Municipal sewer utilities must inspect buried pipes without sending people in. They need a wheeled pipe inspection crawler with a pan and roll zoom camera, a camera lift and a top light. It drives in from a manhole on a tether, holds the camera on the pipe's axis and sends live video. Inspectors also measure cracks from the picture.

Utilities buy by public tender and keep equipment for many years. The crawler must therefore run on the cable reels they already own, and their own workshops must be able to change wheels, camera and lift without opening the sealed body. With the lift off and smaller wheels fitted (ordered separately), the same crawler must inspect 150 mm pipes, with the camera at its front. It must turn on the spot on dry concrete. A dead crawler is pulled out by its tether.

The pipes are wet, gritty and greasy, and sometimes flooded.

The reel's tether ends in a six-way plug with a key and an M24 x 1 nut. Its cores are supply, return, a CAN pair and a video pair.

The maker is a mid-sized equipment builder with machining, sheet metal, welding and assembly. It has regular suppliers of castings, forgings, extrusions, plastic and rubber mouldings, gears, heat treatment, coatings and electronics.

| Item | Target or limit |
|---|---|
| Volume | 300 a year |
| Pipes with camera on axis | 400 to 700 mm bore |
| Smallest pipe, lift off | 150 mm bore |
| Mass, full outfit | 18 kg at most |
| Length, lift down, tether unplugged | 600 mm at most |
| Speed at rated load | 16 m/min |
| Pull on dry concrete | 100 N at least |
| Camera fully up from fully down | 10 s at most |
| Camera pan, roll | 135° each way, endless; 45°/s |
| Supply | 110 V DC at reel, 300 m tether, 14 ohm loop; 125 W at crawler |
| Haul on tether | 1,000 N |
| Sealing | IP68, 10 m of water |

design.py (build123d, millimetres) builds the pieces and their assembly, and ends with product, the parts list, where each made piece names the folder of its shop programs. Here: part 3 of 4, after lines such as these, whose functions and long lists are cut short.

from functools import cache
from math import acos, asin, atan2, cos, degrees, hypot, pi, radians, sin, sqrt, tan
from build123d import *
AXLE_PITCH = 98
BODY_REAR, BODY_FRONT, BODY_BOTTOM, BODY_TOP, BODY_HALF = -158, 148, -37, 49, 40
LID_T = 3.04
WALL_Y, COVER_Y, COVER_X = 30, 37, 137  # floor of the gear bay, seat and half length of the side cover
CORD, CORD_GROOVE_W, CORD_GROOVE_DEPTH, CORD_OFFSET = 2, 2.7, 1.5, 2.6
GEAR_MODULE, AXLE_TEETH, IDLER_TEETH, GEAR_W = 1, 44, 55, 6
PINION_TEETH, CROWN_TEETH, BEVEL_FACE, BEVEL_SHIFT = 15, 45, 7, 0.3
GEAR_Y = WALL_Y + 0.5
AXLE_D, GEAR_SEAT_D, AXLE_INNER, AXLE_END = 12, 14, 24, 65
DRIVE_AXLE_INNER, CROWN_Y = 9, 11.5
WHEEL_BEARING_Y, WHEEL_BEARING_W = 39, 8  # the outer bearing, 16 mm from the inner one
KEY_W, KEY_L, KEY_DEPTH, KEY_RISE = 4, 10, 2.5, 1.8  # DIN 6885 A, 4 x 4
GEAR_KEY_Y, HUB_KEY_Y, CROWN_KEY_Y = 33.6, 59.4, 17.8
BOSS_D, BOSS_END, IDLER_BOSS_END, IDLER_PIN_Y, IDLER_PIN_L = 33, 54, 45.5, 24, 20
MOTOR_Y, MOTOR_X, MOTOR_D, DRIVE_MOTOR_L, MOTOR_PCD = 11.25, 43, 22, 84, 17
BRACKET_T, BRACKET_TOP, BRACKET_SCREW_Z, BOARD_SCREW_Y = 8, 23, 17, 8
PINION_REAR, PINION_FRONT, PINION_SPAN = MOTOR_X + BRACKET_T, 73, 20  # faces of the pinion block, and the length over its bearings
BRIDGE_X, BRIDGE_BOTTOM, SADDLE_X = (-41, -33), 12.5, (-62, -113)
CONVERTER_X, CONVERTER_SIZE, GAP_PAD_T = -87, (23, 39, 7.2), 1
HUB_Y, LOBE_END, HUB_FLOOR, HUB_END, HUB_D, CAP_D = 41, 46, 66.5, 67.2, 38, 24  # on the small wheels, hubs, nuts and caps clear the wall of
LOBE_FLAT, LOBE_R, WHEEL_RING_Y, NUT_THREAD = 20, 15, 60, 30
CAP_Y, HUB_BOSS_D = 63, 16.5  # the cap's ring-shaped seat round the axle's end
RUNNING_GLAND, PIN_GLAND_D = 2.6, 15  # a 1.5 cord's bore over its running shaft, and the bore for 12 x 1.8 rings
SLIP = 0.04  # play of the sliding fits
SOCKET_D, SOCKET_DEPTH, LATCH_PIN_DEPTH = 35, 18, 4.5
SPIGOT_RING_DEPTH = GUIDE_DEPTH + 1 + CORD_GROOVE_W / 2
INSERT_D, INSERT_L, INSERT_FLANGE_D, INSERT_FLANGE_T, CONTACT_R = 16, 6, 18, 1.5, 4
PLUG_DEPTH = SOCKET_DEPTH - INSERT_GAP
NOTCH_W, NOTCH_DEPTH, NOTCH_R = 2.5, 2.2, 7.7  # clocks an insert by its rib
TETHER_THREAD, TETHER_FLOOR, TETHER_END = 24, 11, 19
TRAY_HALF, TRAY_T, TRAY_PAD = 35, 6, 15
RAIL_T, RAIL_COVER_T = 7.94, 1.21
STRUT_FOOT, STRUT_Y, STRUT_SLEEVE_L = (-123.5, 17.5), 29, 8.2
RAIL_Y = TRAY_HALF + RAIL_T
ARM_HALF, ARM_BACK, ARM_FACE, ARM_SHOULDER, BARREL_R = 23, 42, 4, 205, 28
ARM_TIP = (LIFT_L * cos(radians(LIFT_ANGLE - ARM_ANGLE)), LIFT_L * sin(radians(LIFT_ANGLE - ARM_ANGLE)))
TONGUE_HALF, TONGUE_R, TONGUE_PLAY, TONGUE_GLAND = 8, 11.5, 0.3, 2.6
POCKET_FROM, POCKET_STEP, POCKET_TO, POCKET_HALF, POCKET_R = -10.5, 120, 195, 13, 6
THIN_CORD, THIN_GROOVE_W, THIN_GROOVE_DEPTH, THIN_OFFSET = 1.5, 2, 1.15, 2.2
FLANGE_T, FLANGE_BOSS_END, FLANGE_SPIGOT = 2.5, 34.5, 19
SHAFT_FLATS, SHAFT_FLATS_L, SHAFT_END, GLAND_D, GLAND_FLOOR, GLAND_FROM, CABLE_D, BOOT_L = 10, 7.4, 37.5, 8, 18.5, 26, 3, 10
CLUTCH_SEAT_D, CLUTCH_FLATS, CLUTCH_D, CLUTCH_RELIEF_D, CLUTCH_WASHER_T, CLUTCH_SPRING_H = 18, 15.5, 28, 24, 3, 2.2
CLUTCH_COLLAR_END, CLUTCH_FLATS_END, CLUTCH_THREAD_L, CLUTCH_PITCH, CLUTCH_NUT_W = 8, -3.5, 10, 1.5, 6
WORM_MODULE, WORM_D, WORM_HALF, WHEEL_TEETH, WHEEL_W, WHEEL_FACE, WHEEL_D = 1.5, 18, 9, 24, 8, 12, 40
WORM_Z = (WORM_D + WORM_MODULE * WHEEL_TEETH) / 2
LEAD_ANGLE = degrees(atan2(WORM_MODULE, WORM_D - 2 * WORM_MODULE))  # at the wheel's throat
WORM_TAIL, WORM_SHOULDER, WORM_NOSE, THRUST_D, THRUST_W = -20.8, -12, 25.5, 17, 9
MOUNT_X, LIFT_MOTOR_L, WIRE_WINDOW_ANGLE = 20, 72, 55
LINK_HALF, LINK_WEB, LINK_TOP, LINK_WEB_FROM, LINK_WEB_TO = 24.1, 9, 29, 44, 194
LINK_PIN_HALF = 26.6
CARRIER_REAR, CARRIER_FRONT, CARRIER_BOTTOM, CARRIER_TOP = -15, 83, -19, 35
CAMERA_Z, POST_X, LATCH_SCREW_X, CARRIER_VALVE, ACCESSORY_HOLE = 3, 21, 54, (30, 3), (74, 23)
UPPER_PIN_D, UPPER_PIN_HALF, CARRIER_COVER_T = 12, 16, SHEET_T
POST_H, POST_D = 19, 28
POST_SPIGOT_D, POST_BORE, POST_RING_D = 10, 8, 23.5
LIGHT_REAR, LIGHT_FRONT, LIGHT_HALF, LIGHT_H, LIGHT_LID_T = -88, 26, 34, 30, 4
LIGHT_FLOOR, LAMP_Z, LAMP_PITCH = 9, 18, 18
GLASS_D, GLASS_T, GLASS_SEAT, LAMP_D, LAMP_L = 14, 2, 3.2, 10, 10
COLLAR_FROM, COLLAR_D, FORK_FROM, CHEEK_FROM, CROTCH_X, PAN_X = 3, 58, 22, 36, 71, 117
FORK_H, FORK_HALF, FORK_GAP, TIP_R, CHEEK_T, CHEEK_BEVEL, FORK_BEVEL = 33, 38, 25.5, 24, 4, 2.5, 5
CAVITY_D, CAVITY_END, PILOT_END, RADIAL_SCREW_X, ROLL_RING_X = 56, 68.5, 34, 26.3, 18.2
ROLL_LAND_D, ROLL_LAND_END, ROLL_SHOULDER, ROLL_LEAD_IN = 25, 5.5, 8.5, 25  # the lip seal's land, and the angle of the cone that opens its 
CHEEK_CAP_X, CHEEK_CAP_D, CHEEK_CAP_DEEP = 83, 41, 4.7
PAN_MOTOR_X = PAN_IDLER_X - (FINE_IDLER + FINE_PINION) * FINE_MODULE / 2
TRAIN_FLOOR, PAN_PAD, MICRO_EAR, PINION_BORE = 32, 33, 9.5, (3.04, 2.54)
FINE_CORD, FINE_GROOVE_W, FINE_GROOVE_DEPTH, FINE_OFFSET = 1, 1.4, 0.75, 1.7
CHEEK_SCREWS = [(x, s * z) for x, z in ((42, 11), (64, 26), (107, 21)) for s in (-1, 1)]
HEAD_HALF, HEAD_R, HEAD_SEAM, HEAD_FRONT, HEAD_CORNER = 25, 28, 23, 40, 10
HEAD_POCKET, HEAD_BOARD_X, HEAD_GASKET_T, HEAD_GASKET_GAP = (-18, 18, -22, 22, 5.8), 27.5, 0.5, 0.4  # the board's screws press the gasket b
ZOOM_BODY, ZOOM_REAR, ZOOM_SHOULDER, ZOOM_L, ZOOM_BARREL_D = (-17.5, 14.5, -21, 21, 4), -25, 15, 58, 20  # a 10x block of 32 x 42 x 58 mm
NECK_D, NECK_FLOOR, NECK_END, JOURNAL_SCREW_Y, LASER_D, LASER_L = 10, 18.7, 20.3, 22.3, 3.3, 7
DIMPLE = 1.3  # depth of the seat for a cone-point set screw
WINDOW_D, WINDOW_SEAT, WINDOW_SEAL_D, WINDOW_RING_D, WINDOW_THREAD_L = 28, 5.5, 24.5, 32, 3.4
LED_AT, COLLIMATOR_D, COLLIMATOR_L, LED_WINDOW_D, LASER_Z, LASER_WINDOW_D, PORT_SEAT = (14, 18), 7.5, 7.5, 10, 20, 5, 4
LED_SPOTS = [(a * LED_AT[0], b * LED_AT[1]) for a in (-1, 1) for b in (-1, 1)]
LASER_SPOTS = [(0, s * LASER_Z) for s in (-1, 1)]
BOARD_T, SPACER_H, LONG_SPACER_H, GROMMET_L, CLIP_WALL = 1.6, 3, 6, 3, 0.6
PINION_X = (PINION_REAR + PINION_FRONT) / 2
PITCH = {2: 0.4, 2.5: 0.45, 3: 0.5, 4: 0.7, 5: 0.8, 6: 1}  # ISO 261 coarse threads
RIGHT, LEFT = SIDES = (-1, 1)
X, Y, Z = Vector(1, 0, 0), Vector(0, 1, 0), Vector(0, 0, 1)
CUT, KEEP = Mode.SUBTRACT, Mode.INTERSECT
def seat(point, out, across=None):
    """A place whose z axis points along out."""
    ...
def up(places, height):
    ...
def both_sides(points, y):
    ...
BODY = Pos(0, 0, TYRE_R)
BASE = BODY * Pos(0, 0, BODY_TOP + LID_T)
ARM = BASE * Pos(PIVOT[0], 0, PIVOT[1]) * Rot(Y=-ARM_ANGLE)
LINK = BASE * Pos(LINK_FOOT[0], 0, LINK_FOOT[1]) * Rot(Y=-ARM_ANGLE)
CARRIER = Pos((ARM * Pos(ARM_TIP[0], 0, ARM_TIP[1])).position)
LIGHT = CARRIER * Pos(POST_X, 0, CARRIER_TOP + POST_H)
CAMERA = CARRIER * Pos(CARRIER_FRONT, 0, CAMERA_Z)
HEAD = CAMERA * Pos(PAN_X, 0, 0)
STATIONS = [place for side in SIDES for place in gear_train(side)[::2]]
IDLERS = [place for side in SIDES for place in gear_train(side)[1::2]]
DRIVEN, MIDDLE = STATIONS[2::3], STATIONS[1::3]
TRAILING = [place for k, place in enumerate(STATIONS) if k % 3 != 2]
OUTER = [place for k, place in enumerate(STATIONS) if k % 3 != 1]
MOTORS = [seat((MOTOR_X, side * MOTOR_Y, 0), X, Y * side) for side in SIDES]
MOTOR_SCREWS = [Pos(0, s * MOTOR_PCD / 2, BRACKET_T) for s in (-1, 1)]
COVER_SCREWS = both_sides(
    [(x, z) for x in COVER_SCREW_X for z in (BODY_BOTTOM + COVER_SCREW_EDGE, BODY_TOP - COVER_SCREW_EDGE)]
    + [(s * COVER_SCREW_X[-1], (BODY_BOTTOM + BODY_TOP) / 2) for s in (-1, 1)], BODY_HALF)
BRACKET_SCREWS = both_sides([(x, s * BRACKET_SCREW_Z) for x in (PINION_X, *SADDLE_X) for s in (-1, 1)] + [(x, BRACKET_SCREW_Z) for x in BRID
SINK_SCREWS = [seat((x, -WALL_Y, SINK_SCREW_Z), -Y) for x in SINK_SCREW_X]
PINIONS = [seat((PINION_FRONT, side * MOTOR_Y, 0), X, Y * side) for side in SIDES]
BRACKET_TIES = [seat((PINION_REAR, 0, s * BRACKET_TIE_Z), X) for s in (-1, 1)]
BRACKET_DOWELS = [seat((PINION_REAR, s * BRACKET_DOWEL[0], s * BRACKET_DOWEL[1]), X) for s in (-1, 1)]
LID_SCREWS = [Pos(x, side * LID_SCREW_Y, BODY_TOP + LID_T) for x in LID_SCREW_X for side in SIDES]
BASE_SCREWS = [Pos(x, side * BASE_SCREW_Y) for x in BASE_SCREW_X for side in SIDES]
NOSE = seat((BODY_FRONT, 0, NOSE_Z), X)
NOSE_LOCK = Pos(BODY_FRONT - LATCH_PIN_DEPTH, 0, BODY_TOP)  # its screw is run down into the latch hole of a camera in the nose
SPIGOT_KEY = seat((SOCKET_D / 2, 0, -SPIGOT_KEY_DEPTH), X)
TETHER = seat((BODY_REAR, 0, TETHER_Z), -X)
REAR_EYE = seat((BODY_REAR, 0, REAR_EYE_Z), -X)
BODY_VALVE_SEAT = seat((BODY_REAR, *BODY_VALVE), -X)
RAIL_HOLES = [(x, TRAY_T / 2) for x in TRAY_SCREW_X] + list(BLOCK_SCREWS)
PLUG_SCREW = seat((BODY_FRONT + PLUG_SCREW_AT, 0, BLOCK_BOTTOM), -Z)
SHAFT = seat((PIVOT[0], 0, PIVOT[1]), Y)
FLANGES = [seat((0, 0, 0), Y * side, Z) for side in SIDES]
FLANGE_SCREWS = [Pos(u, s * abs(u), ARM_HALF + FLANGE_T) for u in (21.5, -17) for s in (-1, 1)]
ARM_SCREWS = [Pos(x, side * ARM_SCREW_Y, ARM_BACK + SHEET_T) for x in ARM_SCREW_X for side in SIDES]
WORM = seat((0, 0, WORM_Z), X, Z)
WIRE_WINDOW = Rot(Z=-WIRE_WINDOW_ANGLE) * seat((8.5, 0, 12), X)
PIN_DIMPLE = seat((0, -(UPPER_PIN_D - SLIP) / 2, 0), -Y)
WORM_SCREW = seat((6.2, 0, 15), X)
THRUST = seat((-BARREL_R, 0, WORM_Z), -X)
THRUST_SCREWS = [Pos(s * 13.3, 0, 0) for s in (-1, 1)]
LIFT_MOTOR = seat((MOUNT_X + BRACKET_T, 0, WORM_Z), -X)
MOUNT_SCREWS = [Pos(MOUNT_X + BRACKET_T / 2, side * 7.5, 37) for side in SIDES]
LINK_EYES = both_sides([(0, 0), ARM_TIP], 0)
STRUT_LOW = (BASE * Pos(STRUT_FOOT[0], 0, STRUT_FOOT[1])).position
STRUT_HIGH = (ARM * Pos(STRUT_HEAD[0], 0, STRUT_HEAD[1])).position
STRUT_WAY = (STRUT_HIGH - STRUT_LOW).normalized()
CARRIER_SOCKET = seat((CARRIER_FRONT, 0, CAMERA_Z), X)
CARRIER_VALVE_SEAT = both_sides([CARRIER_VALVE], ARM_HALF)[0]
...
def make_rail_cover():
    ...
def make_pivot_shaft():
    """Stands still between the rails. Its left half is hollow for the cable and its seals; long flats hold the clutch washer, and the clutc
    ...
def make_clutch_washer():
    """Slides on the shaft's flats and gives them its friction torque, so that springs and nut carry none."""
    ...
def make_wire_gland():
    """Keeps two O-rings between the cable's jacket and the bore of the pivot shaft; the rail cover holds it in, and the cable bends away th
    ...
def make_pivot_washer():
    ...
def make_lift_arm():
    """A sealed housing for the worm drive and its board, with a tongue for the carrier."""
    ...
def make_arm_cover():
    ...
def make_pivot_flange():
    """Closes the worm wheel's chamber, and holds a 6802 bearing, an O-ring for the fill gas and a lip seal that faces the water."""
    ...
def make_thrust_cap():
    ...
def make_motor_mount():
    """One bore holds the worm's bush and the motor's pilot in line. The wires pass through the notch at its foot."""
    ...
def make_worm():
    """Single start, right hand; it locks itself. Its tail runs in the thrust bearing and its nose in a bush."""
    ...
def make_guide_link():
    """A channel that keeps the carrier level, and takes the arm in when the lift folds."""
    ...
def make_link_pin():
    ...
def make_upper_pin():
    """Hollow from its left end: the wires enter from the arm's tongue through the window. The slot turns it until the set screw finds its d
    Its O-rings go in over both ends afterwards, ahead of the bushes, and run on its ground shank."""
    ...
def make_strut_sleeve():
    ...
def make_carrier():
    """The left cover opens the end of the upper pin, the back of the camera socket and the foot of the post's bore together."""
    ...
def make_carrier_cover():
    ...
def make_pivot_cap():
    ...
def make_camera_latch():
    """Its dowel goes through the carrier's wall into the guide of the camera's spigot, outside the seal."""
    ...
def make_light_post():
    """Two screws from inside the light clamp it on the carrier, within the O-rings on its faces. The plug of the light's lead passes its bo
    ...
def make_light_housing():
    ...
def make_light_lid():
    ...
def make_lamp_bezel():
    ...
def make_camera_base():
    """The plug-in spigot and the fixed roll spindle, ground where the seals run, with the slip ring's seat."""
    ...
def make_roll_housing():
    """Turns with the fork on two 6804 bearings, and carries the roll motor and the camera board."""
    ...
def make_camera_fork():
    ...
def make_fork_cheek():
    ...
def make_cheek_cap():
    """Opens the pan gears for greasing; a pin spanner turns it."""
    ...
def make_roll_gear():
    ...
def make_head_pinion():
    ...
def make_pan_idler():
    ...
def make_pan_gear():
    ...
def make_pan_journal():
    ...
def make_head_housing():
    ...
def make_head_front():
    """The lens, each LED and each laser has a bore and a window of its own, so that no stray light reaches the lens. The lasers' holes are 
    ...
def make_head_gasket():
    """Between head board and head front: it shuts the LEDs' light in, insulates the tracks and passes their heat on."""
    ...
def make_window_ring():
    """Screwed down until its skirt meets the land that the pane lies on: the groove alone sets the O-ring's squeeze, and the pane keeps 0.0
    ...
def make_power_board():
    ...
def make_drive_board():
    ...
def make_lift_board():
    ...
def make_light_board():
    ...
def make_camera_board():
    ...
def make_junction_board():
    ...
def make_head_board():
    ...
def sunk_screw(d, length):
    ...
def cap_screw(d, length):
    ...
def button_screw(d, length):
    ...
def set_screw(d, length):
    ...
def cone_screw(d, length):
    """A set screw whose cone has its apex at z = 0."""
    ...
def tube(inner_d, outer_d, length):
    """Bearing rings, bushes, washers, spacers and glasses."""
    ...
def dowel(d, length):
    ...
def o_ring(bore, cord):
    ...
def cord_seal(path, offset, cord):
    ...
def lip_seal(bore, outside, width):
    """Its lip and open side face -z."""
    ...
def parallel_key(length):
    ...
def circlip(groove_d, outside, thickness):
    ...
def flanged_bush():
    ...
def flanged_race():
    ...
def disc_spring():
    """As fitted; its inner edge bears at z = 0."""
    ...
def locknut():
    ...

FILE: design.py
def bevel_blank(teeth, mate, shift, hub_r, back):
    """A straight bevel gear whose cone has its apex at the origin, and whose back lies toward +z."""
    cone, reach = atan2(teeth, mate), GEAR_MODULE * hypot(teeth, mate) / 2
    virtual = teeth / cos(cone)
    toe, (root, *side) = 1 - BEVEL_FACE / reach, flank(GEAR_MODULE, virtual, shift)
    back_cone = Plane((0, 0, reach / cos(cone)), x_dir=(cos(cone), 0, -sin(cone)), z_dir=(sin(cone), 0, cos(cone)))
    rows = [(root[0] - 0.4, root[1]), *side]
    heel = [back_cone.from_local_coords(polar(r, s * half)) for s, run in ((-1, rows), (1, rows[::-1])) for r, half in run]
    tooth = Solid.make_loft([Wire.make_polygon([point * scale for point in heel]) for scale in (toe, 1)], ruled=True)
    foot = back_cone.from_local_coords((root[0], 0))
    rim = min(foot.Z + 2, back - 1)
    turned((0, foot.Z * (toe - 0.01)), (foot.X * (toe - 0.01), foot.Z * (toe - 0.01)), (foot.X * 1.01, foot.Z * 1.01), (foot.X - 0.5, rim), (hub_r, rim), (hub_r, back), (0, back))
    with PolarLocations(0, teeth):
        add(tooth)


@cache
def bevel_wheel():
    with BuildPart() as wheel:
        bevel_blank(CROWN_TEETH, PINION_TEETH, -BEVEL_SHIFT, 9.5, AXLE_INNER - 0.5 - MOTOR_Y)
        ring(0, 19, CROWN_Y - MOTOR_Y, 8)
        keyed_bore(AXLE_D, 0, AXLE_INNER)
    return wheel.part


@cache
def bevel_pinion():
    """Cut on its shank; the motor's flatted shaft slides into the end."""
    shoulder, end = AXLE_PITCH - PINION_FRONT, AXLE_PITCH - PINION_REAR - 0.2
    with BuildPart() as pinion:
        bevel_blank(PINION_TEETH, CROWN_TEETH, BEVEL_SHIFT, 6, shoulder)
        turned((0, shoulder), (5, shoulder), (5, end, -0.2), (0, end))
        ring(9.6, 11, shoulder + PINION_SPAN, shoulder + PINION_SPAN + 1.1, CUT)  # DIN 471 groove
        along_z(one_flat(6 + SLIP, 5.5 + SLIP), end - 12.5, end, CUT)
    return pinion.part


def worm_wheel():
    """Throated: its teeth wrap the worm and touch it along lines. The clutch grips its sunk faces."""
    root, *side = flank(WORM_MODULE, WHEEL_TEETH)
    half_pitch, sunk = pi / WHEEL_TEETH, (WHEEL_FACE - WHEEL_W) / 2
    foot, *rise = [polar(r, half_pitch - half + 0.06 / r) for r, half in (root, *side)]
    wall = [[foot], rise, [(rise[-1][0] + 3, rise[-1][1] + 0.3)]]
    gap = joined([[(u, -v) for u, v in run] for run in wall] + [run[::-1] for run in wall[::-1]])
    hob = Axis((WORM_Z + 5, 0, 0), Y)
    throat = Rot(X=-LEAD_ANGLE) * revolve(gap.rotate(hob, -45), hob, 90)  # the generated flanks
    with BuildPart() as wheel:
        turned((0, -WHEEL_FACE / 2), (WHEEL_D / 2, -WHEEL_FACE / 2, -0.5), (WHEEL_D / 2, WHEEL_FACE / 2, -0.5), (0, WHEEL_FACE / 2))
        Torus(WORM_Z, WORM_D / 2 - WORM_MODULE, mode=CUT)
        with PolarLocations(0, WHEEL_TEETH, 180 / WHEEL_TEETH):
            add(throat, mode=CUT)
        holes([seat((0, 0, s * WHEEL_FACE / 2), Z * s) for s in (-1, 1)], (CLUTCH_D + 0.6, sunk), (CLUTCH_RELIEF_D, sunk + 0.5), (CLUTCH_SEAT_D + 0.03, WHEEL_FACE, 0.3))
    return wheel.part


@cache
def gearmotor(length):
    """Face at z = 0, two M2.5 holes on a 17 mm circle."""
    r = MOTOR_D / 2
    with BuildPart() as motor:
        turned((0, -length), (r, -length, -0.5), (r, -39), (r - 0.3, -38.5), (r, -38), (r, 0), (5, 0), (5, 2), (3, 2), (3, -10), (0, -10))
        holes(up(MOTOR_SCREWS, -BRACKET_T), (2.5, 6))
    return motor.part


@cache
def gearmotor_shaft():
    with BuildPart() as shaft:
        ring(0, 6, -10, 8)
        along_z(one_flat(6, 5.5), 8, 20)
    return shaft.part


@cache
def micro_motor():
    with BuildPart() as motor:
        ring(0, 12, -31, -1)
        along_z(belt((-MICRO_EAR, 0, 2.4), (0, 0, 6.5), (MICRO_EAR, 0, 2.4), (0, 0, 6.5)), -1, 0)
        holes([Pos(s * MICRO_EAR, 0) for s in (-1, 1)], (2.2, 1))
        holes(Pos(), (3, 6))
    return motor.part


@cache
def micro_shaft():
    with BuildPart() as shaft:
        ring(0, 3, -6, 1)
        along_z(one_flat(3, 2.5), 1, 4.3)
    return shaft.part


STRUT_L, STRUT_BARREL = (STRUT_HIGH - STRUT_LOW).length, 70


@cache
def strut_rod():
    with BuildPart() as rod:
        ring(0, 3, 4, STRUT_L - STRUT_BARREL + 16)
        along_y(disc(0, 0, 5) - disc(0, 0, 3), -2, 2)
    return rod.part


@cache
def strut_cylinder():
    with BuildPart() as cylinder:
        turned((1.52, -STRUT_BARREL), (5, -STRUT_BARREL, 1), (5, -8, 2), (1.9, -8), (1.9, -4), (0, -4), (0, -15), (1.52, -15))
        along_y(disc(0, 0, 6) - disc(0, 0, 3), -2, 2)
    return cylinder.part


@cache
def contact_insert(pins):
    with BuildPart() as insert:
        ring(0, INSERT_D - SLIP, -INSERT_L, 0)
        ring(0, INSERT_FLANGE_D, -INSERT_FLANGE_T, 0)
        along_z(notch(NOTCH_R, NOTCH_W - 0.1), 0.2 - NOTCH_DEPTH - INSERT_FLANGE_T, -INSERT_FLANGE_T)  # the rib stands at contact 1
        with PolarLocations(CONTACT_R, 6):
            Cylinder(0.5, 8 if pins else 9, mode=Mode.ADD if pins else CUT)
    return insert.part


def cable_insert():
    """A pin insert whose boot is moulded onto the cable's jacket."""
    with BuildPart() as insert:
        add(contact_insert(True))
        turned((0, -INSERT_L - BOOT_L), (CABLE_D / 2 + 1, -INSERT_L - BOOT_L), (6, -INSERT_L - 4), (6, -INSERT_L), (0, -INSERT_L))
    return insert.part


@cache
def fill_valve():
    with BuildPart() as valve:
        turned((0, -6), (3, -6, -0.5), (3, 0), (6, 0), (6, 3, -0.8), (0, 3))
        along_z(hexagon(3), 1, 3, CUT)
    return valve.part


@cache
def lens_module():
    """A lamp or a rear camera, with its lens toward +z."""
    with BuildPart() as module:
        turned((0, -LAMP_L), ((LAMP_D - SLIP) / 2, -LAMP_L), ((LAMP_D - SLIP) / 2, 0), (4, 0), (2.5, 0.9, 3), (0, 0.9))
    return module.part


@cache
def collimator():
    """A lens in its holder; the LED stands in the hollow of its foot."""
    r = (COLLIMATOR_D - SLIP) / 2
    with BuildPart() as lens:
        turned((2, 0), (r, 0, -0.3), (r, COLLIMATOR_L), (0, COLLIMATOR_L), (0, 2.5), (2, 2.5, 1))
    return lens.part


@cache
def cable_clip(bore):
    """Its foot lies toward +x."""
    r = bore / 2 + CLIP_WALL
    with BuildPart() as clip:
        along_z(outline((r, -4), (r, 4), (r - 0.8, 4), (r - 0.8, r), (-r, r, 1.5), (-r, -r, 1.5), (r - 0.8, -r), (r - 0.8, -4)), 0, GROMMET_L)
        ring(0, bore, 0, GROMMET_L, CUT)
    return clip.part


def slip_ring_stator():
    with BuildPart() as stator:
        turned((0, 12), (6.23, 12), (6.23, 34), (2.5, 34), (2.5, 32), (4, 32), (4, 16), (0, 16))
    return stator.part


def slip_ring_rotor():
    with BuildPart() as rotor:
        turned((0, 16), (4, 16), (4, 32), (2.5, 32), (2.5, 37), (0, 37))
    return rotor.part


def zoom_block():
    """Its lens ends 1.5 mm behind the pane."""
    r, end = ZOOM_BARREL_D / 2, ZOOM_REAR + ZOOM_L
    with BuildPart() as block:
        along_z(rect(*ZOOM_BODY), ZOOM_REAR, ZOOM_SHOULDER)
        turned((0, ZOOM_SHOULDER), (r, ZOOM_SHOULDER), (r, end), (r - 1, end), (r - 1.5, end - 1.8), (3.5, end - 0.5, 15), (0, end - 0.5))
        holes([ROLL.inverse() * screw for screw in ZOOM_SCREWS], (2, 3.5), below=HEAD_R + ZOOM_REAR)
    return block.part


# ---------------------------------------------------------------- Assembly

if __name__ == "__main__":
    axle, drive_axle, axle_gear, idler_gear = make_axle(), make_drive_axle(), make_axle_gear(), make_idler_gear()
    hub, hub_cap, wheel_nut, side_cover, saddle = make_hub(), make_hub_cap(), make_wheel_nut(), make_side_cover(), make_saddle()
    large_rim, large_tyre, small_rim, small_tyre = make_large_rim(), make_large_tyre(), make_small_rim(), make_small_tyre()
    pivot_flange, link_pin, strut_sleeve = make_pivot_flange(), make_link_pin(), make_strut_sleeve()
    lamp_bezel, fork_cheek, cheek_cap, head_pinion = make_lamp_bezel(), make_fork_cheek(), make_cheek_cap(), make_head_pinion()

    flip, upright = Rot(X=180), Rot(X=90)
    shaft, worm, tongue = BASE * SHAFT, ARM * WORM, ARM * Pos(ARM_TIP[0], 0, ARM_TIP[1])
    plug = BODY * NOSE
    socket = CARRIER * CARRIER_SOCKET
    struts = [Plane(STRUT_LOW + Y * side * STRUT_Y, x_dir=Y.cross(STRUT_WAY), z_dir=STRUT_WAY).location for side in SIDES]
    strut_pins = [seat(STRUT_LOW + Y * side * TRAY_HALF, -Y * side) for side in SIDES] + [seat(STRUT_HIGH + Y * side * ARM_HALF, Y * side) for side in SIDES]
    eyes = [LIGHT * eye for eye in LIGHT_EYES] + [BODY * REAR_EYE * Pos(Z=-7)]
    cheeks = [CAMERA * place for place in both_sides([(0, 0)], FORK_HALF)]
    clips = [ARM * seat((110, POCKET_HALF - 1.3 - CLIP_WALL, 32), X + Z, Y), HEAD * seat((10, HEAD_POCKET[1] - 1 - CLIP_WALL, 0), X, Y),
             CARRIER * seat((15, UPPER_PIN_HALF + 1.3 + CLIP_WALL, 0), X, -Y)]
    grommets = [ARM * seat((POCKET_TO + 0.5, 0, ARM_TIP[1]), X), CAMERA * both_sides([(PAN_MOTOR_X, 0)], TRAIN_FLOOR - GROMMET_L)[1]]
    clutch_washer, gland_rings = shaft * Pos(Z=-WHEEL_W / 2 - CLUTCH_WASHER_T), [shaft * Pos(Z=GLAND_FLOOR + z) for z in (2, 6)]
    cord_rise, thin_rise, fine_rise = CORD / 2 - CORD_GROOVE_DEPTH, THIN_CORD / 2 - THIN_GROOVE_DEPTH, FINE_CORD / 2 - FINE_GROOVE_DEPTH

    assembly = Compound(children=[
        BODY * make_body_shell(),  # Body shell-1
        BODY * Pos(Z=BODY_TOP) * make_lid(),  # Lid-1
        BODY * Pos(Z=BODY_TOP + cord_rise) * cord_seal(bay, CORD_OFFSET, CORD),  # Lid seal-1
        *[BODY * place * sunk_screw(3, 8) for place in LID_SCREWS],  # Lid screw
        BODY * NOSE_LOCK * Pos(Z=1.5) * set_screw(4, 10),  # Nose lock screw-1
        *[BODY * Rot(Z=turn) * side_cover for turn in (180, 0)],  # Side cover
        *[BODY * Pos(Y=side * (COVER_Y + cord_rise)) * upright * cord_seal(gear_bay, CORD_OFFSET, CORD) for side in SIDES],  # Cover seal
        *[BODY * place * sunk_screw(3, 8) for place in COVER_SCREWS],  # Cover screw
        *[BODY * place * axle for place in TRAILING],  # Axle

        *[BODY * place * drive_axle for place in DRIVEN],  # Drive axle
        *[BODY * place * tube(12, 15.8, 6) for place in up(STATIONS, AXLE_INNER)],  # Axle bearing inner
        *[BODY * place * tube(15.8, 24, 6) for place in up(STATIONS, AXLE_INNER)],  # Axle bearing outer
        *[BODY * place * tube(12, 17.1, WHEEL_BEARING_W) for place in up(STATIONS, WHEEL_BEARING_Y)],  # Wheel bearing inner
        *[BODY * place * tube(17.1, 28, WHEEL_BEARING_W) for place in up(STATIONS, WHEEL_BEARING_Y)],  # Wheel bearing outer
        *[BODY * place * flip * lip_seal(12, 22, 4) for place in up(STATIONS, BOSS_END)],  # Axle seal
        *[BODY * place * o_ring(12, 1.5) for place in up(STATIONS, BOSS_END - 5)],  # Axle ring
        *[BODY * place * axle_gear for place in up(STATIONS, GEAR_Y)],  # Axle gear
        *[BODY * place * Pos(GEAR_SEAT_D / 2 - KEY_DEPTH, 0, GEAR_KEY_Y) * parallel_key(6) for place in STATIONS],  # Gear key
        *[BODY * place * idler_gear for place in up(IDLERS, GEAR_Y)],  # Idler gear
        *[BODY * place * tube(8.03, 12, 6.8) for place in up(IDLERS, WALL_Y + 0.1)],  # Idler bush
        *[BODY * place * dowel(8, IDLER_PIN_L) for place in up(IDLERS, IDLER_PIN_Y)],  # Idler pin
        *[BODY * place * bevel_wheel() for place in up(DRIVEN, MOTOR_Y)],  # Bevel wheel
        *[BODY * place * Pos(AXLE_D / 2 - KEY_DEPTH, 0, CROWN_KEY_Y) * parallel_key(KEY_L) for place in DRIVEN],  # Bevel key
        *[BODY * place * tube(12, 15, 0.5) for place in up(DRIVEN, AXLE_INNER - 0.5)],  # Bevel shim
        *[BODY * place * circlip(11.5, 15, 1) for place in up(DRIVEN, CROWN_Y - 1)],  # Bevel circlip
        BODY * Pos(X=PINION_X) * make_pinion_block(),  # Pinion block-1
        *[BODY * place * tube(10, 12.9, 5) for x in (-5, -PINION_SPAN) for place in up(PINIONS, x)],  # Pinion bearing inner
        *[BODY * place * end * flanged_race() for end in (Pos(), Pos(Z=-PINION_SPAN) * flip) for place in PINIONS],  # Pinion bearing outer
        *[BODY * place * circlip(9.6, 13.2, 1) for place in up(PINIONS, -PINION_SPAN - 1)],  # Pinion circlip
        BODY * make_motor_bracket(),  # Motor bracket-1
        *[BODY * place * dowel(3, 10) for place in up(BRACKET_DOWELS, -6)],  # Bracket dowel
        *[BODY * place * cap_screw(4, 25) for place in up(BRACKET_TIES, PINION_FRONT - PINION_REAR - 4)],  # Bracket tie screw
        BODY * make_board_bridge(),  # Board bridge-1
        *[BODY * Pos(X=x) * saddle for x in SADDLE_X],  # Saddle
        *[BODY * place * sunk_screw(3, 14) for place in BRACKET_SCREWS],  # Bracket screw
        *[BODY * place * gearmotor(DRIVE_MOTOR_L) for place in MOTORS],  # Drive motor
        *[BODY * place * gearmotor_shaft() for place in MOTORS],  # Drive motor shaft
        *[BODY * place * Pos(Z=AXLE_PITCH - MOTOR_X) * flip * bevel_pinion() for place in MOTORS],  # Bevel pinion
        *[motor * place * cap_screw(2.5, 10) for motor in (BODY * MOTORS[0], BODY * MOTORS[1], ARM * LIFT_MOTOR) for place in up(MOTOR_SCREWS, -3)],  # Motor screw
        *[BODY * place * hub for place in STATIONS],  # Hub
        *[BODY * place * Pos(AXLE_D / 2 - KEY_DEPTH, 0, HUB_KEY_Y) * parallel_key(KEY_L) for place in STATIONS],  # Hub key
        *[BODY * place * o_ring(5, 1) for place in up(STATIONS, HUB_FLOOR + fine_rise)],  # Hub screw seal
        *[BODY * place * button_screw(5, 10) for place in up(STATIONS, HUB_FLOOR)],  # Hub screw
        *[BODY * place * hub_cap for place in up(STATIONS, CAP_Y)],  # Hub cap
        *[BODY * place * o_ring(21.5, 1.5) for place in up(STATIONS, CAP_Y + 2)],  # Hub cap ring
        *[BODY * place * o_ring(28, 1.5) for place in up(STATIONS, WHEEL_RING_Y)],  # Wheel ring
        *[BODY * place * wheel_nut for place in STATIONS],  # Wheel nut
        *[BODY * place * large_rim for place in OUTER],  # Large rim
        *[BODY * place * large_tyre for place in OUTER],  # Large tyre
        *[BODY * place * small_rim for place in MIDDLE],  # Small rim
        *[BODY * place * small_tyre for place in MIDDLE],  # Small tyre
        BODY * TETHER * make_tether_socket(),  # Tether socket-1
        BODY * TETHER * Pos(Z=thin_rise) * o_ring(20, 1.5),  # Tether seal-1
        BODY * TETHER * Pos(Z=9.3) * make_tether_cap(),  # Tether cap-1
        BODY * TETHER * Pos(Z=TETHER_END - 0.7) * tube(0, TETHER_THREAD - 1, 4),  # Tether cap seal-1
        *[place * contact_insert(True) for place in (BODY * TETHER * Pos(Z=12.5), socket * Pos(Z=-PLUG_DEPTH) * flip)],  # Pin insert
        plug * Pos(Z=-PLUG_DEPTH) * flip * cable_insert(),  # Cable insert-1
        *[face * Pos(Z=-SOCKET_DEPTH) * contact_insert(False) for face in (plug, socket)],  # Socket insert
        BODY * REAR_EYE * make_rear_bezel(),  # Rear bezel-1
        *[place * tube(0, GLASS_D, GLASS_T) for place in up(eyes, -GLASS_T)],  # Small window
        *[place * o_ring(11, 1.5) for place in up(eyes, 0.75 - GLASS_SEAT)],  # Small window seal
        *[place * lens_module() for place in up(eyes[:5], -GLASS_SEAT)],  # Lamp
        *[place * lens_module() for place in up(eyes[5:], -GLASS_SEAT)],  # Rear camera
        *[place * fill_valve() for place in (BODY * BODY_VALVE_SEAT, CARRIER * CARRIER_VALVE_SEAT, LIGHT * LIGHT_VALVE_SEAT, CAMERA * CAMERA_VALVE_SEAT * Pos(Z=-2.5))],  # Fill valve
        BODY * seat((SADDLE_X[0] + BRACKET_T / 2, 0, 0), -X) * tube(0, MOTOR_D, 62),  # Locating coil-1
        BODY * make_heat_bracket(),  # Heat bracket-1
        *[BODY * place * sunk_screw(3, 14) for place in SINK_SCREWS],  # Heat bracket screw
        DECK * Pos(CONVERTER_X, 0, -CONVERTER_SIZE[2] - GAP_PAD_T / 2) * Box(*CONVERTER_SIZE[:2], GAP_PAD_T),  # Gap pad-1
        DECK * Pos(CONVERTER_X, 0, -CONVERTER_SIZE[2] / 2) * Box(*CONVERTER_SIZE),  # Converter-1
        DECK * make_power_board(),  # Power board-1
        DECK * make_drive_board(),  # Drive board-1
        *[place * tube(2.7, 5, SPACER_H) for place in up(BOARD_POSTS, -SPACER_H)],  # Board spacer
        *[place * cap_screw(2.5, 10) for place in up(BOARD_POSTS, BOARD_T)],  # Board screw

        BASE * make_lift_tray(),  # Lift tray-1
        *[BASE * place * cap_screw(5, 16) for place in up(BASE_SCREWS[:2], TRAY_T)],  # Rear base screw
        *[BASE * place * cap_screw(5, 25) for place in up(BASE_SCREWS[2:], TRAY_PAD)],  # Front base screw
        BASE * make_front_block(),  # Front block-1
        plug * make_lift_plug(),  # Lift plug-1
        BASE * PLUG_SCREW * button_screw(4, 10),  # Plug screw-1
        *[face * Pos(Z=-SPIGOT_RING_DEPTH) * o_ring(26.5, 2) for face in (plug, socket)],  # Spigot seal
        *[face * SPIGOT_KEY * Pos(Z=-4.2) * dowel(4, 6) for face in (plug, socket)],  # Spigot key
        BASE * Pos(Y=-TRAY_HALF) * upright * make_right_rail(),  # Right rail-1
        BASE * Pos(Y=RAIL_Y) * upright * make_left_rail(),  # Left rail-1
        BASE * Pos(Y=RAIL_Y + RAIL_COVER_T) * upright * make_rail_cover(),  # Rail cover-1
        *[BASE * seat((x, y, z), Y * side) * button_screw(3, 14) for side, y in ((RIGHT, -RAIL_Y), (LEFT, RAIL_Y + RAIL_COVER_T)) for x, z in RAIL_HOLES],  # Rail screw
        shaft * make_pivot_shaft(),  # Pivot shaft-1
        shaft * flip * Pos(Z=RAIL_Y) * make_pivot_washer(),  # Pivot washer-1
        shaft * flip * Pos(Z=RAIL_Y + 4) * sunk_screw(5, 12),  # Pivot screw-1
        ARM * FLANGES[1] * worm_wheel(),  # Worm wheel-1
        clutch_washer * make_clutch_washer(),  # Clutch washer-1
        *[clutch_washer * end * disc_spring() for end in (flip, Pos(Z=-2 * CLUTCH_SPRING_H))],  # Clutch spring
        clutch_washer * Pos(Z=-2 * CLUTCH_SPRING_H - CLUTCH_NUT_W) * locknut(),  # Clutch nut-1
        ARM * make_lift_arm(),  # Lift arm-1
        ARM * Pos(Z=ARM_BACK) * make_arm_cover(),  # Arm cover-1
        ARM * Pos(Z=ARM_BACK + thin_rise) * cord_seal(arm_pocket, THIN_OFFSET, THIN_CORD),  # Arm seal-1
        *[ARM * place * sunk_screw(2.5, 8) for place in ARM_SCREWS],  # Arm screw
        *[ARM * place * pivot_flange for place in FLANGES],  # Pivot flange
        *[ARM * place * o_ring(38.5, 1.5) for place in up(FLANGES, 21)],  # Flange seal
        *[ARM * flange * place * sunk_screw(2.5, 8) for flange in FLANGES for place in FLANGE_SCREWS],  # Flange screw
        *[ARM * place * tube(15, 17.9, 5) for place in up(FLANGES, FLANGE_SPIGOT)],  # Pivot bearing inner
        *[ARM * place * tube(17.9, 24, 5) for place in up(FLANGES, FLANGE_SPIGOT)],  # Pivot bearing outer
        *[ARM * place * flip * lip_seal(15, 24, 5) for place in up(FLANGES, FLANGE_BOSS_END)],  # Pivot seal
        *[ARM * place * o_ring(15, 1.5) for place in up(FLANGES, FLANGE_BOSS_END - 6)],  # Pivot ring
        worm * make_worm(),  # Worm-1
        worm * Pos(Z=WORM_SHOULDER - THRUST_W) * tube(6, 9.6, THRUST_W),  # Worm bearing inner-1
        worm * Pos(Z=WORM_SHOULDER - THRUST_W) * tube(9.6, THRUST_D, THRUST_W),  # Worm bearing outer-1
        worm * Pos(Z=MOUNT_X) * tube(8, 10, 5.5),  # Worm bush-1
        worm * Pos(Z=WORM_TAIL - 1) * tube(3.2, 9, 0.8),  # Worm washer-1
        worm * Pos(Z=WORM_TAIL - 1) * flip * button_screw(3, 6),  # Worm end screw-1
        worm * WORM_SCREW * Pos(Z=0.3) * set_screw(4, 4),  # Worm set screw-1
        ARM * THRUST * make_thrust_cap(),  # Thrust cap-1
        ARM * THRUST * Pos(Z=-5) * o_ring(14.5, 1.5),  # Thrust seal-1
        *[ARM * THRUST * place * sunk_screw(2.5, 8) for place in THRUST_SCREWS],  # Thrust screw
        ARM * make_motor_mount(),  # Motor mount-1
        *[ARM * place * cap_screw(3, 35) for place in MOUNT_SCREWS],  # Mount screw
        ARM * LIFT_MOTOR * gearmotor(LIFT_MOTOR_L),  # Lift motor-1
        ARM * LIFT_MOTOR * Rot(Z=-90) * gearmotor_shaft(),  # Lift motor shaft-1
        LIFT_DECK * make_lift_board(),  # Lift board-1
        LINK * make_guide_link(),  # Guide link-1
        *[LINK * place * flanged_bush() for place in up(LINK_EYES, LINK_HALF - 1)],  # Link bush
        *[LINK * place * link_pin for place in LINK_EYES[2:]],  # Link pin
        *[LINK * place * tube(5.3, 15, 1.2) for place in up(LINK_EYES, LINK_PIN_HALF)],  # Link washer
        *[LINK * place * button_screw(5, 8) for place in up(LINK_EYES, LINK_PIN_HALF + 1.2)],  # Link screw
        *[place * strut_rod() for place in struts],  # Strut rod
        *[place * strut_cylinder() for place in up(struts, STRUT_L)],  # Strut cylinder
        *[place * strut_sleeve for place in strut_pins],  # Strut sleeve
        *[place * button_screw(4, 14) for place in up(strut_pins, STRUT_SLEEVE_L)],  # Strut screw

        CARRIER * make_carrier(),  # Carrier-1
        tongue * JOURNALS[1] * make_upper_pin(),  # Upper pin-1
        tongue * JOURNALS[1] * PIN_DIMPLE * Pos(Z=-DIMPLE) * cone_screw(6, 6),  # Upper pin screw-1
        tongue * seat((TONGUE_R - 0.3, 0, 0), X) * set_screw(6, 5),  # Tongue plug-1
        *[CARRIER * place * tube(12.02, PIN_GLAND_D, 5) for place in up(JOURNALS, 10.7)],  # Carrier bush
        *[CARRIER * place * o_ring(12, 1.8) for place in up(JOURNALS, 6.6)],  # Tongue seal
        *[tongue * place * tube(15.5, 22, 0.25) for place in up(JOURNALS, TONGUE_HALF)],  # Tongue washer
        *[CARRIER * place * o_ring(12, 1.8) for place in up(JOURNALS, 9.5)],  # Upper pin seal
        *[frame * place * tube(12.1, PIN_GLAND_D, 0.5) for frame, y in ((CARRIER, TONGUE_HALF - 0.2), (HEAD, PAN_PAD - 4.6)) for place in up(JOURNALS, y)],  # Back-up ring
        CARRIER * JOURNALS[0] * Pos(Z=ARM_HALF) * make_pivot_cap(),  # Pivot cap-1
        JUNCTION_DECK * make_junction_board(),  # Junction board-1
        CARRIER * CARRIER_COVER * make_carrier_cover(),  # Carrier cover-1
        CARRIER * Pos(Y=ARM_HALF - CARRIER_COVER_T + fine_rise) * upright * cord_seal(carrier_opening, FINE_OFFSET, FINE_CORD),  # Carrier seal-1
        *[CARRIER * place * sunk_screw(2.5, 8) for place in CARRIER_SCREWS],  # Carrier screw
        CARRIER * Pos(Z=CARRIER_TOP) * make_camera_latch(),  # Camera latch-1
        CARRIER * Pos(CARRIER_FRONT - LATCH_PIN_DEPTH, 0, CARRIER_TOP + LID_T - 20.5) * dowel(4, 20),  # Latch pin-1
        CARRIER * Pos(LATCH_SCREW_X, 0, CARRIER_TOP + LID_T) * cap_screw(5, 10),  # Latch screw-1

        LIGHT * make_light_post(),  # Light post-1
        *[LIGHT * Pos(Z=z) * o_ring(POST_RING_D - THIN_CORD, THIN_CORD) for z in (thin_rise - POST_H, -thin_rise)],  # Post seal
        *[LIGHT * place * cap_screw(3, 35) for place in up(POST_SCREWS, LIGHT_FLOOR)],  # Post screw
        LIGHT * make_light_housing(),  # Light housing-1
        LIGHT * Pos(Z=LIGHT_H) * make_light_lid(),  # Light lid-1
        LIGHT * Pos(Z=LIGHT_H + thin_rise) * cord_seal(light_pocket, THIN_OFFSET, THIN_CORD),  # Light seal-1
        *[LIGHT * place * sunk_screw(2.5, 8) for place in LIGHT_LID_SCREWS],  # Light screw
        *[LIGHT * place * lamp_bezel for place in BEZELS],  # Lamp bezel
        *[LIGHT * bezel * place * cap_screw(3, 10) for bezel in BEZELS for place in up(BEZEL_SCREWS, -4)],  # Bezel screw
        LIGHT_DECK * make_light_board(),  # Light board-1

        socket * make_camera_base(),  # Camera base-1
        socket * slip_ring_stator(),  # Slip ring stator-1
        socket * slip_ring_rotor(),  # Slip ring rotor-1
        socket * make_roll_housing(),  # Roll housing-1
        socket * Pos(Z=COLLAR_FROM) * lip_seal(ROLL_LAND_D, 32, 5),  # Roll seal-1
        socket * Pos(Z=ROLL_RING_X) * o_ring(20, 1.5),  # Roll ring-1
        *[socket * Pos(Z=z) * tube(20, 23.8, 7) for z in (ROLL_SHOULDER, 21)],  # Roll bearing inner
        *[socket * Pos(Z=z) * tube(23.8, 32, 7) for z in (ROLL_SHOULDER, 21)],  # Roll bearing outer
        socket * Pos(Z=28) * make_roll_gear(),  # Roll gear-1
        socket * Pos(Z=33) * circlip(17, 20.6, 1.15),  # Roll circlip-1
        socket * Pos(Z=31.3) * o_ring(53.5, 1.5),  # Fork seal-1
        CAMERA * make_camera_fork(),  # Camera fork-1
        *[CAMERA * place * sunk_screw(3, 10) for place in RADIAL_SCREWS],  # Fork screw
        *[CAMERA * place * micro_motor() for place in MICRO_MOTORS],  # Head motor
        *[CAMERA * place * micro_shaft() for place in MICRO_SHAFTS],  # Head motor shaft
        *[CAMERA * place * head_pinion for place in up(MICRO_SHAFTS, 1)],  # Head pinion
        *[CAMERA * place * cap_screw(2, 5) for place in MICRO_SCREWS],  # Head motor screw
        CAMERA_DECK * make_camera_board(),  # Camera board-1
        *[place * tube(2.7, 5, LONG_SPACER_H) for place in up(CAMERA_POSTS, -LONG_SPACER_H)],  # Camera board spacer
        *[place * cap_screw(2.5, 12) for place in up(CAMERA_POSTS, BOARD_T)],  # Camera board screw
        CAMERA * PAN_IDLER * Pos(Z=TRAIN_FLOOR + 1.6) * make_pan_idler(),  # Pan idler-1
        CAMERA * PAN_IDLER * Pos(Z=TRAIN_FLOOR - 5) * dowel(4, 10),  # Pan idler pin-1
        CAMERA * PAN_STOP * Pos(Z=-14.4) * dowel(3, 14),  # Pan stop pin-1
        *[place * fork_cheek for place in cheeks],  # Fork cheek
        *[place * cord_seal(train_pocket, FINE_OFFSET, FINE_CORD) for place in up(cheeks, fine_rise)],  # Cheek seal
        *[CAMERA * place * sunk_screw(2, 8) for place in both_sides(CHEEK_SCREWS, FORK_HALF + CHEEK_T)],  # Cheek screw
        *[place * Pos(CHEEK_CAP_X, 0, CHEEK_T) * cheek_cap for place in cheeks],  # Cheek cap
        *[place * Pos(CHEEK_CAP_X, 0, CHEEK_T + fine_rise) * o_ring(30, 1) for place in cheeks],  # Cheek cap seal
        *[HEAD * place * tube(12, 14.2, 4) for place in up(JOURNALS, PAN_PAD - 4)],  # Pan bearing inner
        *[HEAD * place * tube(14.2, 18, 4) for place in up(JOURNALS, PAN_PAD - 4)],  # Pan bearing outer
        *[HEAD * place * o_ring(12, 1.8) for place in up(JOURNALS, PAN_PAD - 5.7)],  # Journal seal
        *[HEAD * place * o_ring(9.8, 1.3) for place in up(JOURNALS, (NECK_FLOOR + NECK_END) / 2)],  # Neck seal
        *[HEAD * side * place * Pos(Z=-DIMPLE) * cone_screw(3, 6) for side, place in zip(JOURNALS, JOURNAL_DIMPLES)],  # Journal screw
        HEAD * JOURNALS[0] * make_pan_gear(),  # Pan gear-1
        HEAD * JOURNALS[1] * make_pan_journal(),  # Pan journal-1
        HEAD * make_head_housing(),  # Head housing-1
        HEAD * make_head_front(),  # Head front-1
        HEAD * ROLL * Pos(Z=HEAD_SEAM + thin_rise) * cord_seal(head_pocket, THIN_OFFSET, THIN_CORD),  # Head seal-1
        *[HEAD * place * cap_screw(2, 10) for place in HEAD_SCREWS],  # Head screw
        HEAD * ROLL * zoom_block(),  # Zoom block-1
        *[HEAD * place * sunk_screw(2, 6) for place in ZOOM_SCREWS],  # Zoom screw
        *[HEAD * place * cap_screw(2, 6) for place in HEAD_BOARD_SCREWS],  # Optics screw
        HEAD_DECK * make_head_board(),  # Head board-1
        HEAD_DECK * Pos(Z=BOARD_T) * make_head_gasket(),  # Head gasket-1
        *[HEAD_DECK * Pos(*spot, BOARD_T) * tube(0, LASER_D, LASER_L) for spot in LASER_SPOTS],  # Laser
        *[HEAD_DECK * Pos(*spot, BOARD_T + HEAD_GASKET_T) * collimator() for spot in LED_SPOTS],  # Collimator
        *[HEAD * place * tube(0, LED_WINDOW_D, GLASS_T) for place in up(LED_PORTS, -PORT_SEAT)],  # LED window
        *[HEAD * place * tube(0, LASER_WINDOW_D, GLASS_T) for place in up(LASER_PORTS, -PORT_SEAT)],  # Laser window
        HEAD * HEAD_FACE * Pos(Z=thin_rise - WINDOW_SEAT) * o_ring(WINDOW_SEAL_D - THIN_CORD, THIN_CORD),  # Front window seal-1
        HEAD * HEAD_FACE * Pos(Z=-WINDOW_SEAT) * tube(0, WINDOW_D, GLASS_T),  # Front window-1
        HEAD * HEAD_FACE * Pos(Z=-WINDOW_SEAT) * make_window_ring(),  # Window ring-1

        shaft * make_wire_gland(),  # Wire gland-1
        *[place * o_ring(CABLE_D, 3) for place in gland_rings],  # Gland seal
        shaft * Pos(Z=GLAND_FLOOR) * tube(3.2, 7, 0.5),  # Gland washer-1
        shaft * WIRE_WINDOW * Pos(Z=-4.5) * tube(6, 7, 4),  # Window sleeve-1
        grommets[0] * tube(2.5, 5, GROMMET_L),  # Tongue grommet-1
        grommets[1] * tube(2, 12.1, GROMMET_L),  # Fork grommet-1
        clips[0] * cable_clip(2.6),  # Arm clip-1
        clips[1] * cable_clip(2),  # Head clip-1
        clips[2] * cable_clip(2.6),  # Carrier clip-1
    ])

    ALUMINIUM, SHEET_STEEL, BAR_STEEL = "aluminium 6061-T6", "stainless steel 304", "stainless steel 303"
    GEAR_STEEL, BRASS, RUBBER = "case-hardening steel 16MnCr5", "brass C360", "rubber NR"

    def made(material, finish, *names):
        return {name: {"folder": name.lower().replace(" ", "_"), "material": material, "finish": finish} for name in names}

    def bought(what, *names, **facts):
        return {name: {"bought": what, **facts} for name in names}

    def stainless(what, *names):
        return bought(what, *names, material=SHEET_STEEL, finish="stainless steel")

    def nitrile(what, *names):
        return bought(what, *names, material="rubber NBR", finish="black rubber")

    def thread(male, d, pitch, place, start, end):
        return {"male": male, "d": d, "pitch": pitch, "from": (place * Pos(Z=start)).position, "to": (place * Pos(Z=end)).position}

    DRIVE_MOTOR = "brushless gear motor 22 mm, 24 V 35 W, 51:1 planetary, Hall sensors"
    LIFT_DRIVE = "DC gear motor 22 mm, 24 V 15 W, 166:1 planetary, encoder"
    HEAD_MOTOR = "DC gear motor 12 mm, 12 V 1.5 W, 500:1 planetary, slip clutch, magnetic encoder"
    STRUT = "gas strut 3/10, 90 N, 40 mm stroke, 120 mm between 6 mm eyes"  # the pair lifts with 4 to 5.8 N m; 2.8 mm of stroke are left at each stop
    SLIP_RING = "capsule slip ring 12.5 mm, 6 ways, 2 A"

    pieces = {
        **made(ALUMINIUM, "aluminium", "Body shell", "Side cover", "Pinion block", "Motor bracket", "Board bridge", "Heat bracket", "Lift tray", "Front block", "Lift arm", "Pivot flange",
               "Thrust cap", "Motor mount", "Carrier", "Light housing", "Light lid", "Camera fork", "Fork cheek", "Head housing", "Head front", "Large rim", "Small rim"),
        **made(ALUMINIUM, "black anodised aluminium", "Lamp bezel"),
        **made(BAR_STEEL, "blackened steel", "Camera base"),
        **made("phenolic laminate", "brown plastic", "Saddle"),
        **made(SHEET_STEEL, "stainless steel", "Lid", "Right rail", "Left rail", "Rail cover", "Arm cover", "Guide link", "Carrier cover", "Camera latch"),
        **made("stainless steel 17-4 PH", "stainless steel", "Axle", "Drive axle"),  # hardened: a haul with one wheel caught bends its axle with 236 MPa
        **made(BAR_STEEL, "stainless steel", "Hub", "Hub cap", "Tether socket", "Tether cap", "Rear bezel", "Lift plug", "Pivot shaft", "Pivot washer", "Link pin",
               "Upper pin", "Pivot cap", "Light post", "Roll housing", "Cheek cap", "Pan gear", "Pan journal", "Window ring", "Head pinion", "Wheel nut", "Wire gland"),
        **made(GEAR_STEEL, "steel", "Axle gear", "Idler gear", "Clutch washer"),
        **made("alloy steel 42CrMo4", "steel", "Worm"),
        **made("phosphor bronze", "bronze", "Strut sleeve"),
        **made(BRASS, "brass", "Roll gear", "Pan idler"),
        **made(RUBBER, "black rubber", "Large tyre", "Small tyre"),
        **made("silicone", "black rubber", "Head gasket"),
        **made("FR4", "green plastic", "Power board", "Drive board", "Lift board", "Junction board", "Light board", "Camera board", "Head board"),

        **bought(DRIVE_MOTOR, "Drive motor", finish="steel", grams=200),
        **bought(DRIVE_MOTOR, "Drive motor shaft", finish="steel", grams=6),
        **bought(LIFT_DRIVE, "Lift motor", finish="steel", grams=140),
        **bought(LIFT_DRIVE, "Lift motor shaft", finish="steel", grams=6),
        **bought(HEAD_MOTOR, "Head motor", finish="steel", grams=18),
        **bought(HEAD_MOTOR, "Head motor shaft", finish="steel", grams=0.5),
        **bought(STRUT, "Strut rod", finish="chrome", material=SHEET_STEEL, grams=5),
        **bought(STRUT, "Strut cylinder", finish="black paint", material=SHEET_STEEL, grams=24),
        **bought(SLIP_RING, "Slip ring stator", finish="black plastic", grams=6),
        **bought(SLIP_RING, "Slip ring rotor", finish="black plastic", grams=1),
        **bought("hardened bevel gear, module 1, 45 teeth, 12 mm keyed bore", "Bevel wheel", material="steel C45", finish="blackened steel"),
        **bought("hardened bevel pinion shaft, module 1, 15 teeth, 10 mm shank with 6 mm D-bore", "Bevel pinion", material="steel C45", finish="blackened steel"),
        # At 9 N m its teeth carry 500 N: 350 MPa on the flanks and 50 MPa at the roots
        **bought("throated worm wheel CuSn12Ni, module 1.5, 24 teeth, 12 wide, for an 18 mm single-start worm", "Worm wheel", material="phosphor bronze", finish="bronze"),
        **bought("flanged ball bearing F6800, 10 x 19 x 5", "Pinion bearing inner", "Pinion bearing outer", material="bearing steel 100Cr6", finish="steel"),
        # A haul with two wheels caught in a round pipe puts 1.16 kN on a 6901 (C0 1.46 kN) and 1.66 kN on a 6001 (C0 2.36 kN)
        **bought("BEARING 6901", "Axle bearing inner", "Axle bearing outer"),
        **bought("BEARING 6001", "Wheel bearing inner", "Wheel bearing outer"),
        **bought("BEARING 6802", "Pivot bearing inner", "Pivot bearing outer"),
        **bought("double-row angular contact ball bearing 30/6, 6 x 17 x 9, C0 1.4 kN", "Worm bearing inner", "Worm bearing outer", material="bearing steel 100Cr6", finish="steel"),
        **bought("PTFE-lined bronze bush 8 x 10 x 5.5", "Worm bush", material="phosphor bronze", finish="bronze"),
        **bought("BEARING 6804", "Roll bearing inner", "Roll bearing outer"),
        **bought("thin-section ball bearing 6701, 12 x 18 x 4", "Pan bearing inner", "Pan bearing outer", material="bearing steel 100Cr6", finish="steel"),
        **bought("sintered bronze bush 8 x 12 x 8, faced to 6.8, bore sized to 8.03 with a mandrel after pressing", "Idler bush", material="sintered bronze", finish="bronze"),
        **bought("flanged polymer bush 8 x 10 x 3", "Link bush", material="acetal (POM)", finish="dark grey plastic"),
        **bought("polymer bush 12 x 15 x 5", "Carrier bush", material="acetal (POM)", finish="dark grey plastic"),
        **bought("PTFE back-up ring 12 x 15 x 0.5", "Back-up ring", material="PTFE", finish="white plastic"),
        **bought("self-adhesive nylon thrust washer 15.5 x 22 x 0.25", "Tongue washer", material="PA6", finish="white plastic"),
        **bought("nylon spacer 2.7 x 5 x 3", "Board spacer", material="PA6", finish="white plastic"),
        **bought("nylon spacer 2.7 x 5 x 6", "Camera board spacer", material="PA6", finish="white plastic"),
        **bought("parallel key DIN 6885 A 4 x 4 x 6", "Gear key", material="steel C45", finish="steel"),
        **bought("parallel key DIN 6885 A 4 x 4 x 10", "Bevel key", material="steel C45", finish="steel"),
        **stainless("stainless parallel key DIN 6885 A 4 x 4 x 10", "Hub key"),
        **bought("shim ring 12 x 15 x 0.5", "Bevel shim", material="spring steel", finish="steel"),
        **bought("circlip DIN 471 12 x 1", "Bevel circlip", material="spring steel", finish="blackened steel", flexible=True),
        **bought("circlip DIN 471 10 x 1", "Pinion circlip", material="spring steel", finish="blackened steel", flexible=True),
        **bought("constant-section circlip without lugs, 18 x 1.15", "Roll circlip", material="spring steel", finish="blackened steel", flexible=True),
        # Two in series, pressed 1.2 mm, give 5.2 kN: the wheel slips at 13.5 N m, and at 11 N m after 0.24 mm of wear
        **bought("disc spring DIN 2093 A 35.5, 35.5 x 18.3 x 2, free height 2.8", "Clutch spring", material="spring steel", finish="blackened steel"),
        **bought("slotted nut DIN 70852, M18 x 1.5", "Clutch nut", material="steel C45", finish="steel"),  # set to the slip torque, in strong threadlocker
        **bought("isolated DC/DC module 39 x 23 x 7.2, 43 to 154 V in, 24 V 240 W out, 92%", "Converter", finish="black plastic", grams=24),
        **bought("self-adhesive thermal gap pad 23 x 39 x 1.25, 3 W/m K, 5 kV", "Gap pad", material="silicone", finish="grey rubber"),  # pressed to 1 mm
        **bought("sealed 6-pin contact insert 16 mm with polarising rib, 150 V 5 A, moulded onto water-blocked PUR cable", "Cable insert", material="PBT-GF30", finish="black plastic", grams=4),
        **bought("sealed 6-pin contact insert 16 mm with polarising rib, 150 V 5 A, moulded-in leads", "Pin insert", material="PBT-GF30", finish="black plastic", grams=3),
        **bought("sealed 6-socket contact insert 16 mm with polarising rib, 150 V 5 A, moulded-in leads", "Socket insert", material="PBT-GF30", finish="black plastic", grams=3),
        **stainless("pressure fill valve M6 with bonded seal and cap", "Fill valve"),
        **bought("toughened glass window 14 x 2", "Small window", material="glass", finish="clear", grams=0.8),
        **bought("sapphire window 28 x 2", "Front window", material="glass", finish="clear", grams=4.9),
        **bought("toughened glass window 10 x 2", "LED window", material="glass", finish="clear", grams=0.4),
        **bought("toughened glass window 5 x 2", "Laser window", material="glass", finish="clear", grams=0.1),
        **bought("LED collimating lens 7.5 x 7.5 with holder, 60 degrees", "Collimator", finish="white plastic", grams=0.3),
        **bought("LED lamp module 10 mm with lens, 3 V 1 W", "Lamp", material=ALUMINIUM, finish="white plastic", grams=2),
        **bought("rear-view camera module 10 mm, 5 V 0.4 W, balanced video", "Rear camera", finish="black plastic", grams=3),
        **bought("10x zoom camera block 32 x 42 x 58, 12 V 3 W, balanced video", "Zoom block", finish="black plastic", grams=77),
        **bought("measuring laser module 3.3 x 7 with lens and power control, 3 V 20 mA, 650 nm 1 mW", "Laser", material="brass C260", finish="brass", grams=0.3),
        **bought("potted locating coil 512 Hz on a laminated core, 22 x 62", "Locating coil", finish="copper", grams=130),  # so low a frequency passes the stainless lid
        **nitrile("shaft lip seal 12 x 22 x 4", "Axle seal"),
        **nitrile("shaft lip seal 15 x 24 x 5", "Pivot seal"),
        **nitrile("shaft lip seal 25 x 32 x 5", "Roll seal"),
        **nitrile("rubber sealing disc 23 x 4", "Tether cap seal"),
        **bought("adhesive cable clip 2.6 mm", "Arm clip", "Carrier clip", material="PA6", finish="white plastic"),
        **bought("adhesive cable clip 2 mm", "Head clip", material="PA6", finish="white plastic"),
        **nitrile("cable sleeve 7 x 6 x 4", "Window sleeve"),
        **nitrile("split cable grommet 5 x 2.5", "Tongue grommet"),
        **nitrile("split cable grommet 12 x 2", "Fork grommet"),
        **nitrile("O-ring 200 x 2", "Lid seal"),
        **nitrile("O-ring 192 x 2", "Cover seal"),
        **nitrile("O-ring 147 x 1.5", "Arm seal"),
        **nitrile("O-ring 78 x 1.5", "Light seal"),
        **nitrile("O-ring 65 x 1", "Cheek seal"),
        **nitrile("O-ring 50 x 1.5", "Head seal"),
        **nitrile("O-ring 54 x 1", "Carrier seal"),
        **nitrile("ORING 5x1", "Hub screw seal"),
        **nitrile("ORING 21.5x1.5", "Hub cap ring"),
        **nitrile("ORING 28x1.5", "Wheel ring"),
        **nitrile("ORING 12x1.5", "Axle ring"),
        **nitrile("ORING 15x1.5", "Pivot ring"),
        **nitrile("ORING 3x3", "Gland seal"),
        **nitrile("ORING 20x1.5", "Tether seal", "Roll ring"),
        **nitrile("ORING 11x1.5", "Small window seal"),
        **nitrile("ORING 26.5x2", "Spigot seal"),
        **nitrile("ORING 38.5x1.5", "Flange seal"),
        **nitrile("ORING 14.5x1.5", "Thrust seal"),
        **nitrile("ORING 12x1.8", "Tongue seal", "Upper pin seal", "Journal seal"),
        **nitrile("ORING 22x1.5", "Post seal"),
        **nitrile("ORING 53.5x1.5", "Fork seal"),
        **nitrile("ORING 30x1", "Cheek cap seal"),
        **nitrile("ORING 9.8x1.3", "Neck seal"),
        **nitrile("ORING 23x1.5", "Front window seal"),
        **bought("ISO2338 8x20", "Idler pin"),
        **stainless("ISO2338 3x10", "Bracket dowel"),
        **stainless("ISO2338 4x6", "Spigot key"),
        **stainless("ISO2338 4x10", "Pan idler pin"),
        **stainless("ISO2338 3x14", "Pan stop pin"),
        **stainless("ISO2338 4x20", "Latch pin"),
        **stainless("ISO7089 M3", "Gland washer"),
        **stainless("large washer DIN 9021 M3", "Worm washer"),
        **stainless("large washer DIN 9021 M5", "Link washer"),
        **stainless("ISO4026 M4x10", "Nose lock screw"),  # with a nylon patch, so that it stays where it is set
        # Every other screw but the latch screw goes in with medium threadlocker
        **stainless("self-sealing countersunk screw M2 x 6, O-ring under its head", "Zoom screw"),
        **stainless("ISO10642 M2x8", "Cheek screw"),
        **stainless("ISO10642 M2.5x8", "Arm screw", "Flange screw", "Thrust screw", "Light screw", "Carrier screw"),
        **stainless("ISO10642 M3x8", "Lid screw", "Cover screw"),
        **stainless("ISO10642 M3x10", "Fork screw"),
        **stainless("ISO10642 M3x14", "Bracket screw", "Heat bracket screw"),
        **stainless("ISO10642 M5x12", "Pivot screw"),
        **stainless("ISO4762 M2x5", "Head motor screw"),
        **stainless("ISO4762 M2x6", "Optics screw"),
        **stainless("ISO4762 M2x10", "Head screw"),
        **stainless("ISO4762 M2.5x10", "Motor screw", "Board screw"),
        **stainless("ISO4762 M2.5x12", "Camera board screw"),
        **stainless("ISO4762 M3x10", "Bezel screw"),
        **stainless("ISO4762 M3x35", "Mount screw", "Post screw"),
        **stainless("ISO4762 M4x25", "Bracket tie screw"),
        **stainless("ISO4762 M5x10", "Latch screw"),
        **stainless("ISO4762 M5x16", "Rear base screw"),
        **stainless("ISO4762 M5x25", "Front base screw"),
        **stainless("ISO7380 M3x6", "Worm end screw"),
        **stainless("ISO7380 M3x14", "Rail screw"),
        **stainless("ISO7380 M4x10", "Plug screw"),
        **stainless("ISO7380 M4x14", "Strut screw"),
        **stainless("ISO7380 M5x8", "Link screw"),
        **stainless("ISO7380 M5x10", "Hub screw"),
        **stainless("cone-point set screw ISO 4027 M3 x 6", "Journal screw"),
        **stainless("ISO4026 M4x4", "Worm set screw"),
        # Set in thread sealant: both pass the wall of the arm
        **stainless("cone-point set screw ISO 4027 M6 x 6", "Upper pin screw"),
        **stainless("ISO4026 M6x5", "Tongue plug"),
    }
    motor_threads = [thread(False, 2.5, PITCH[2.5], place, -BRACKET_T, -BRACKET_T - 6) for place in MOTOR_SCREWS]
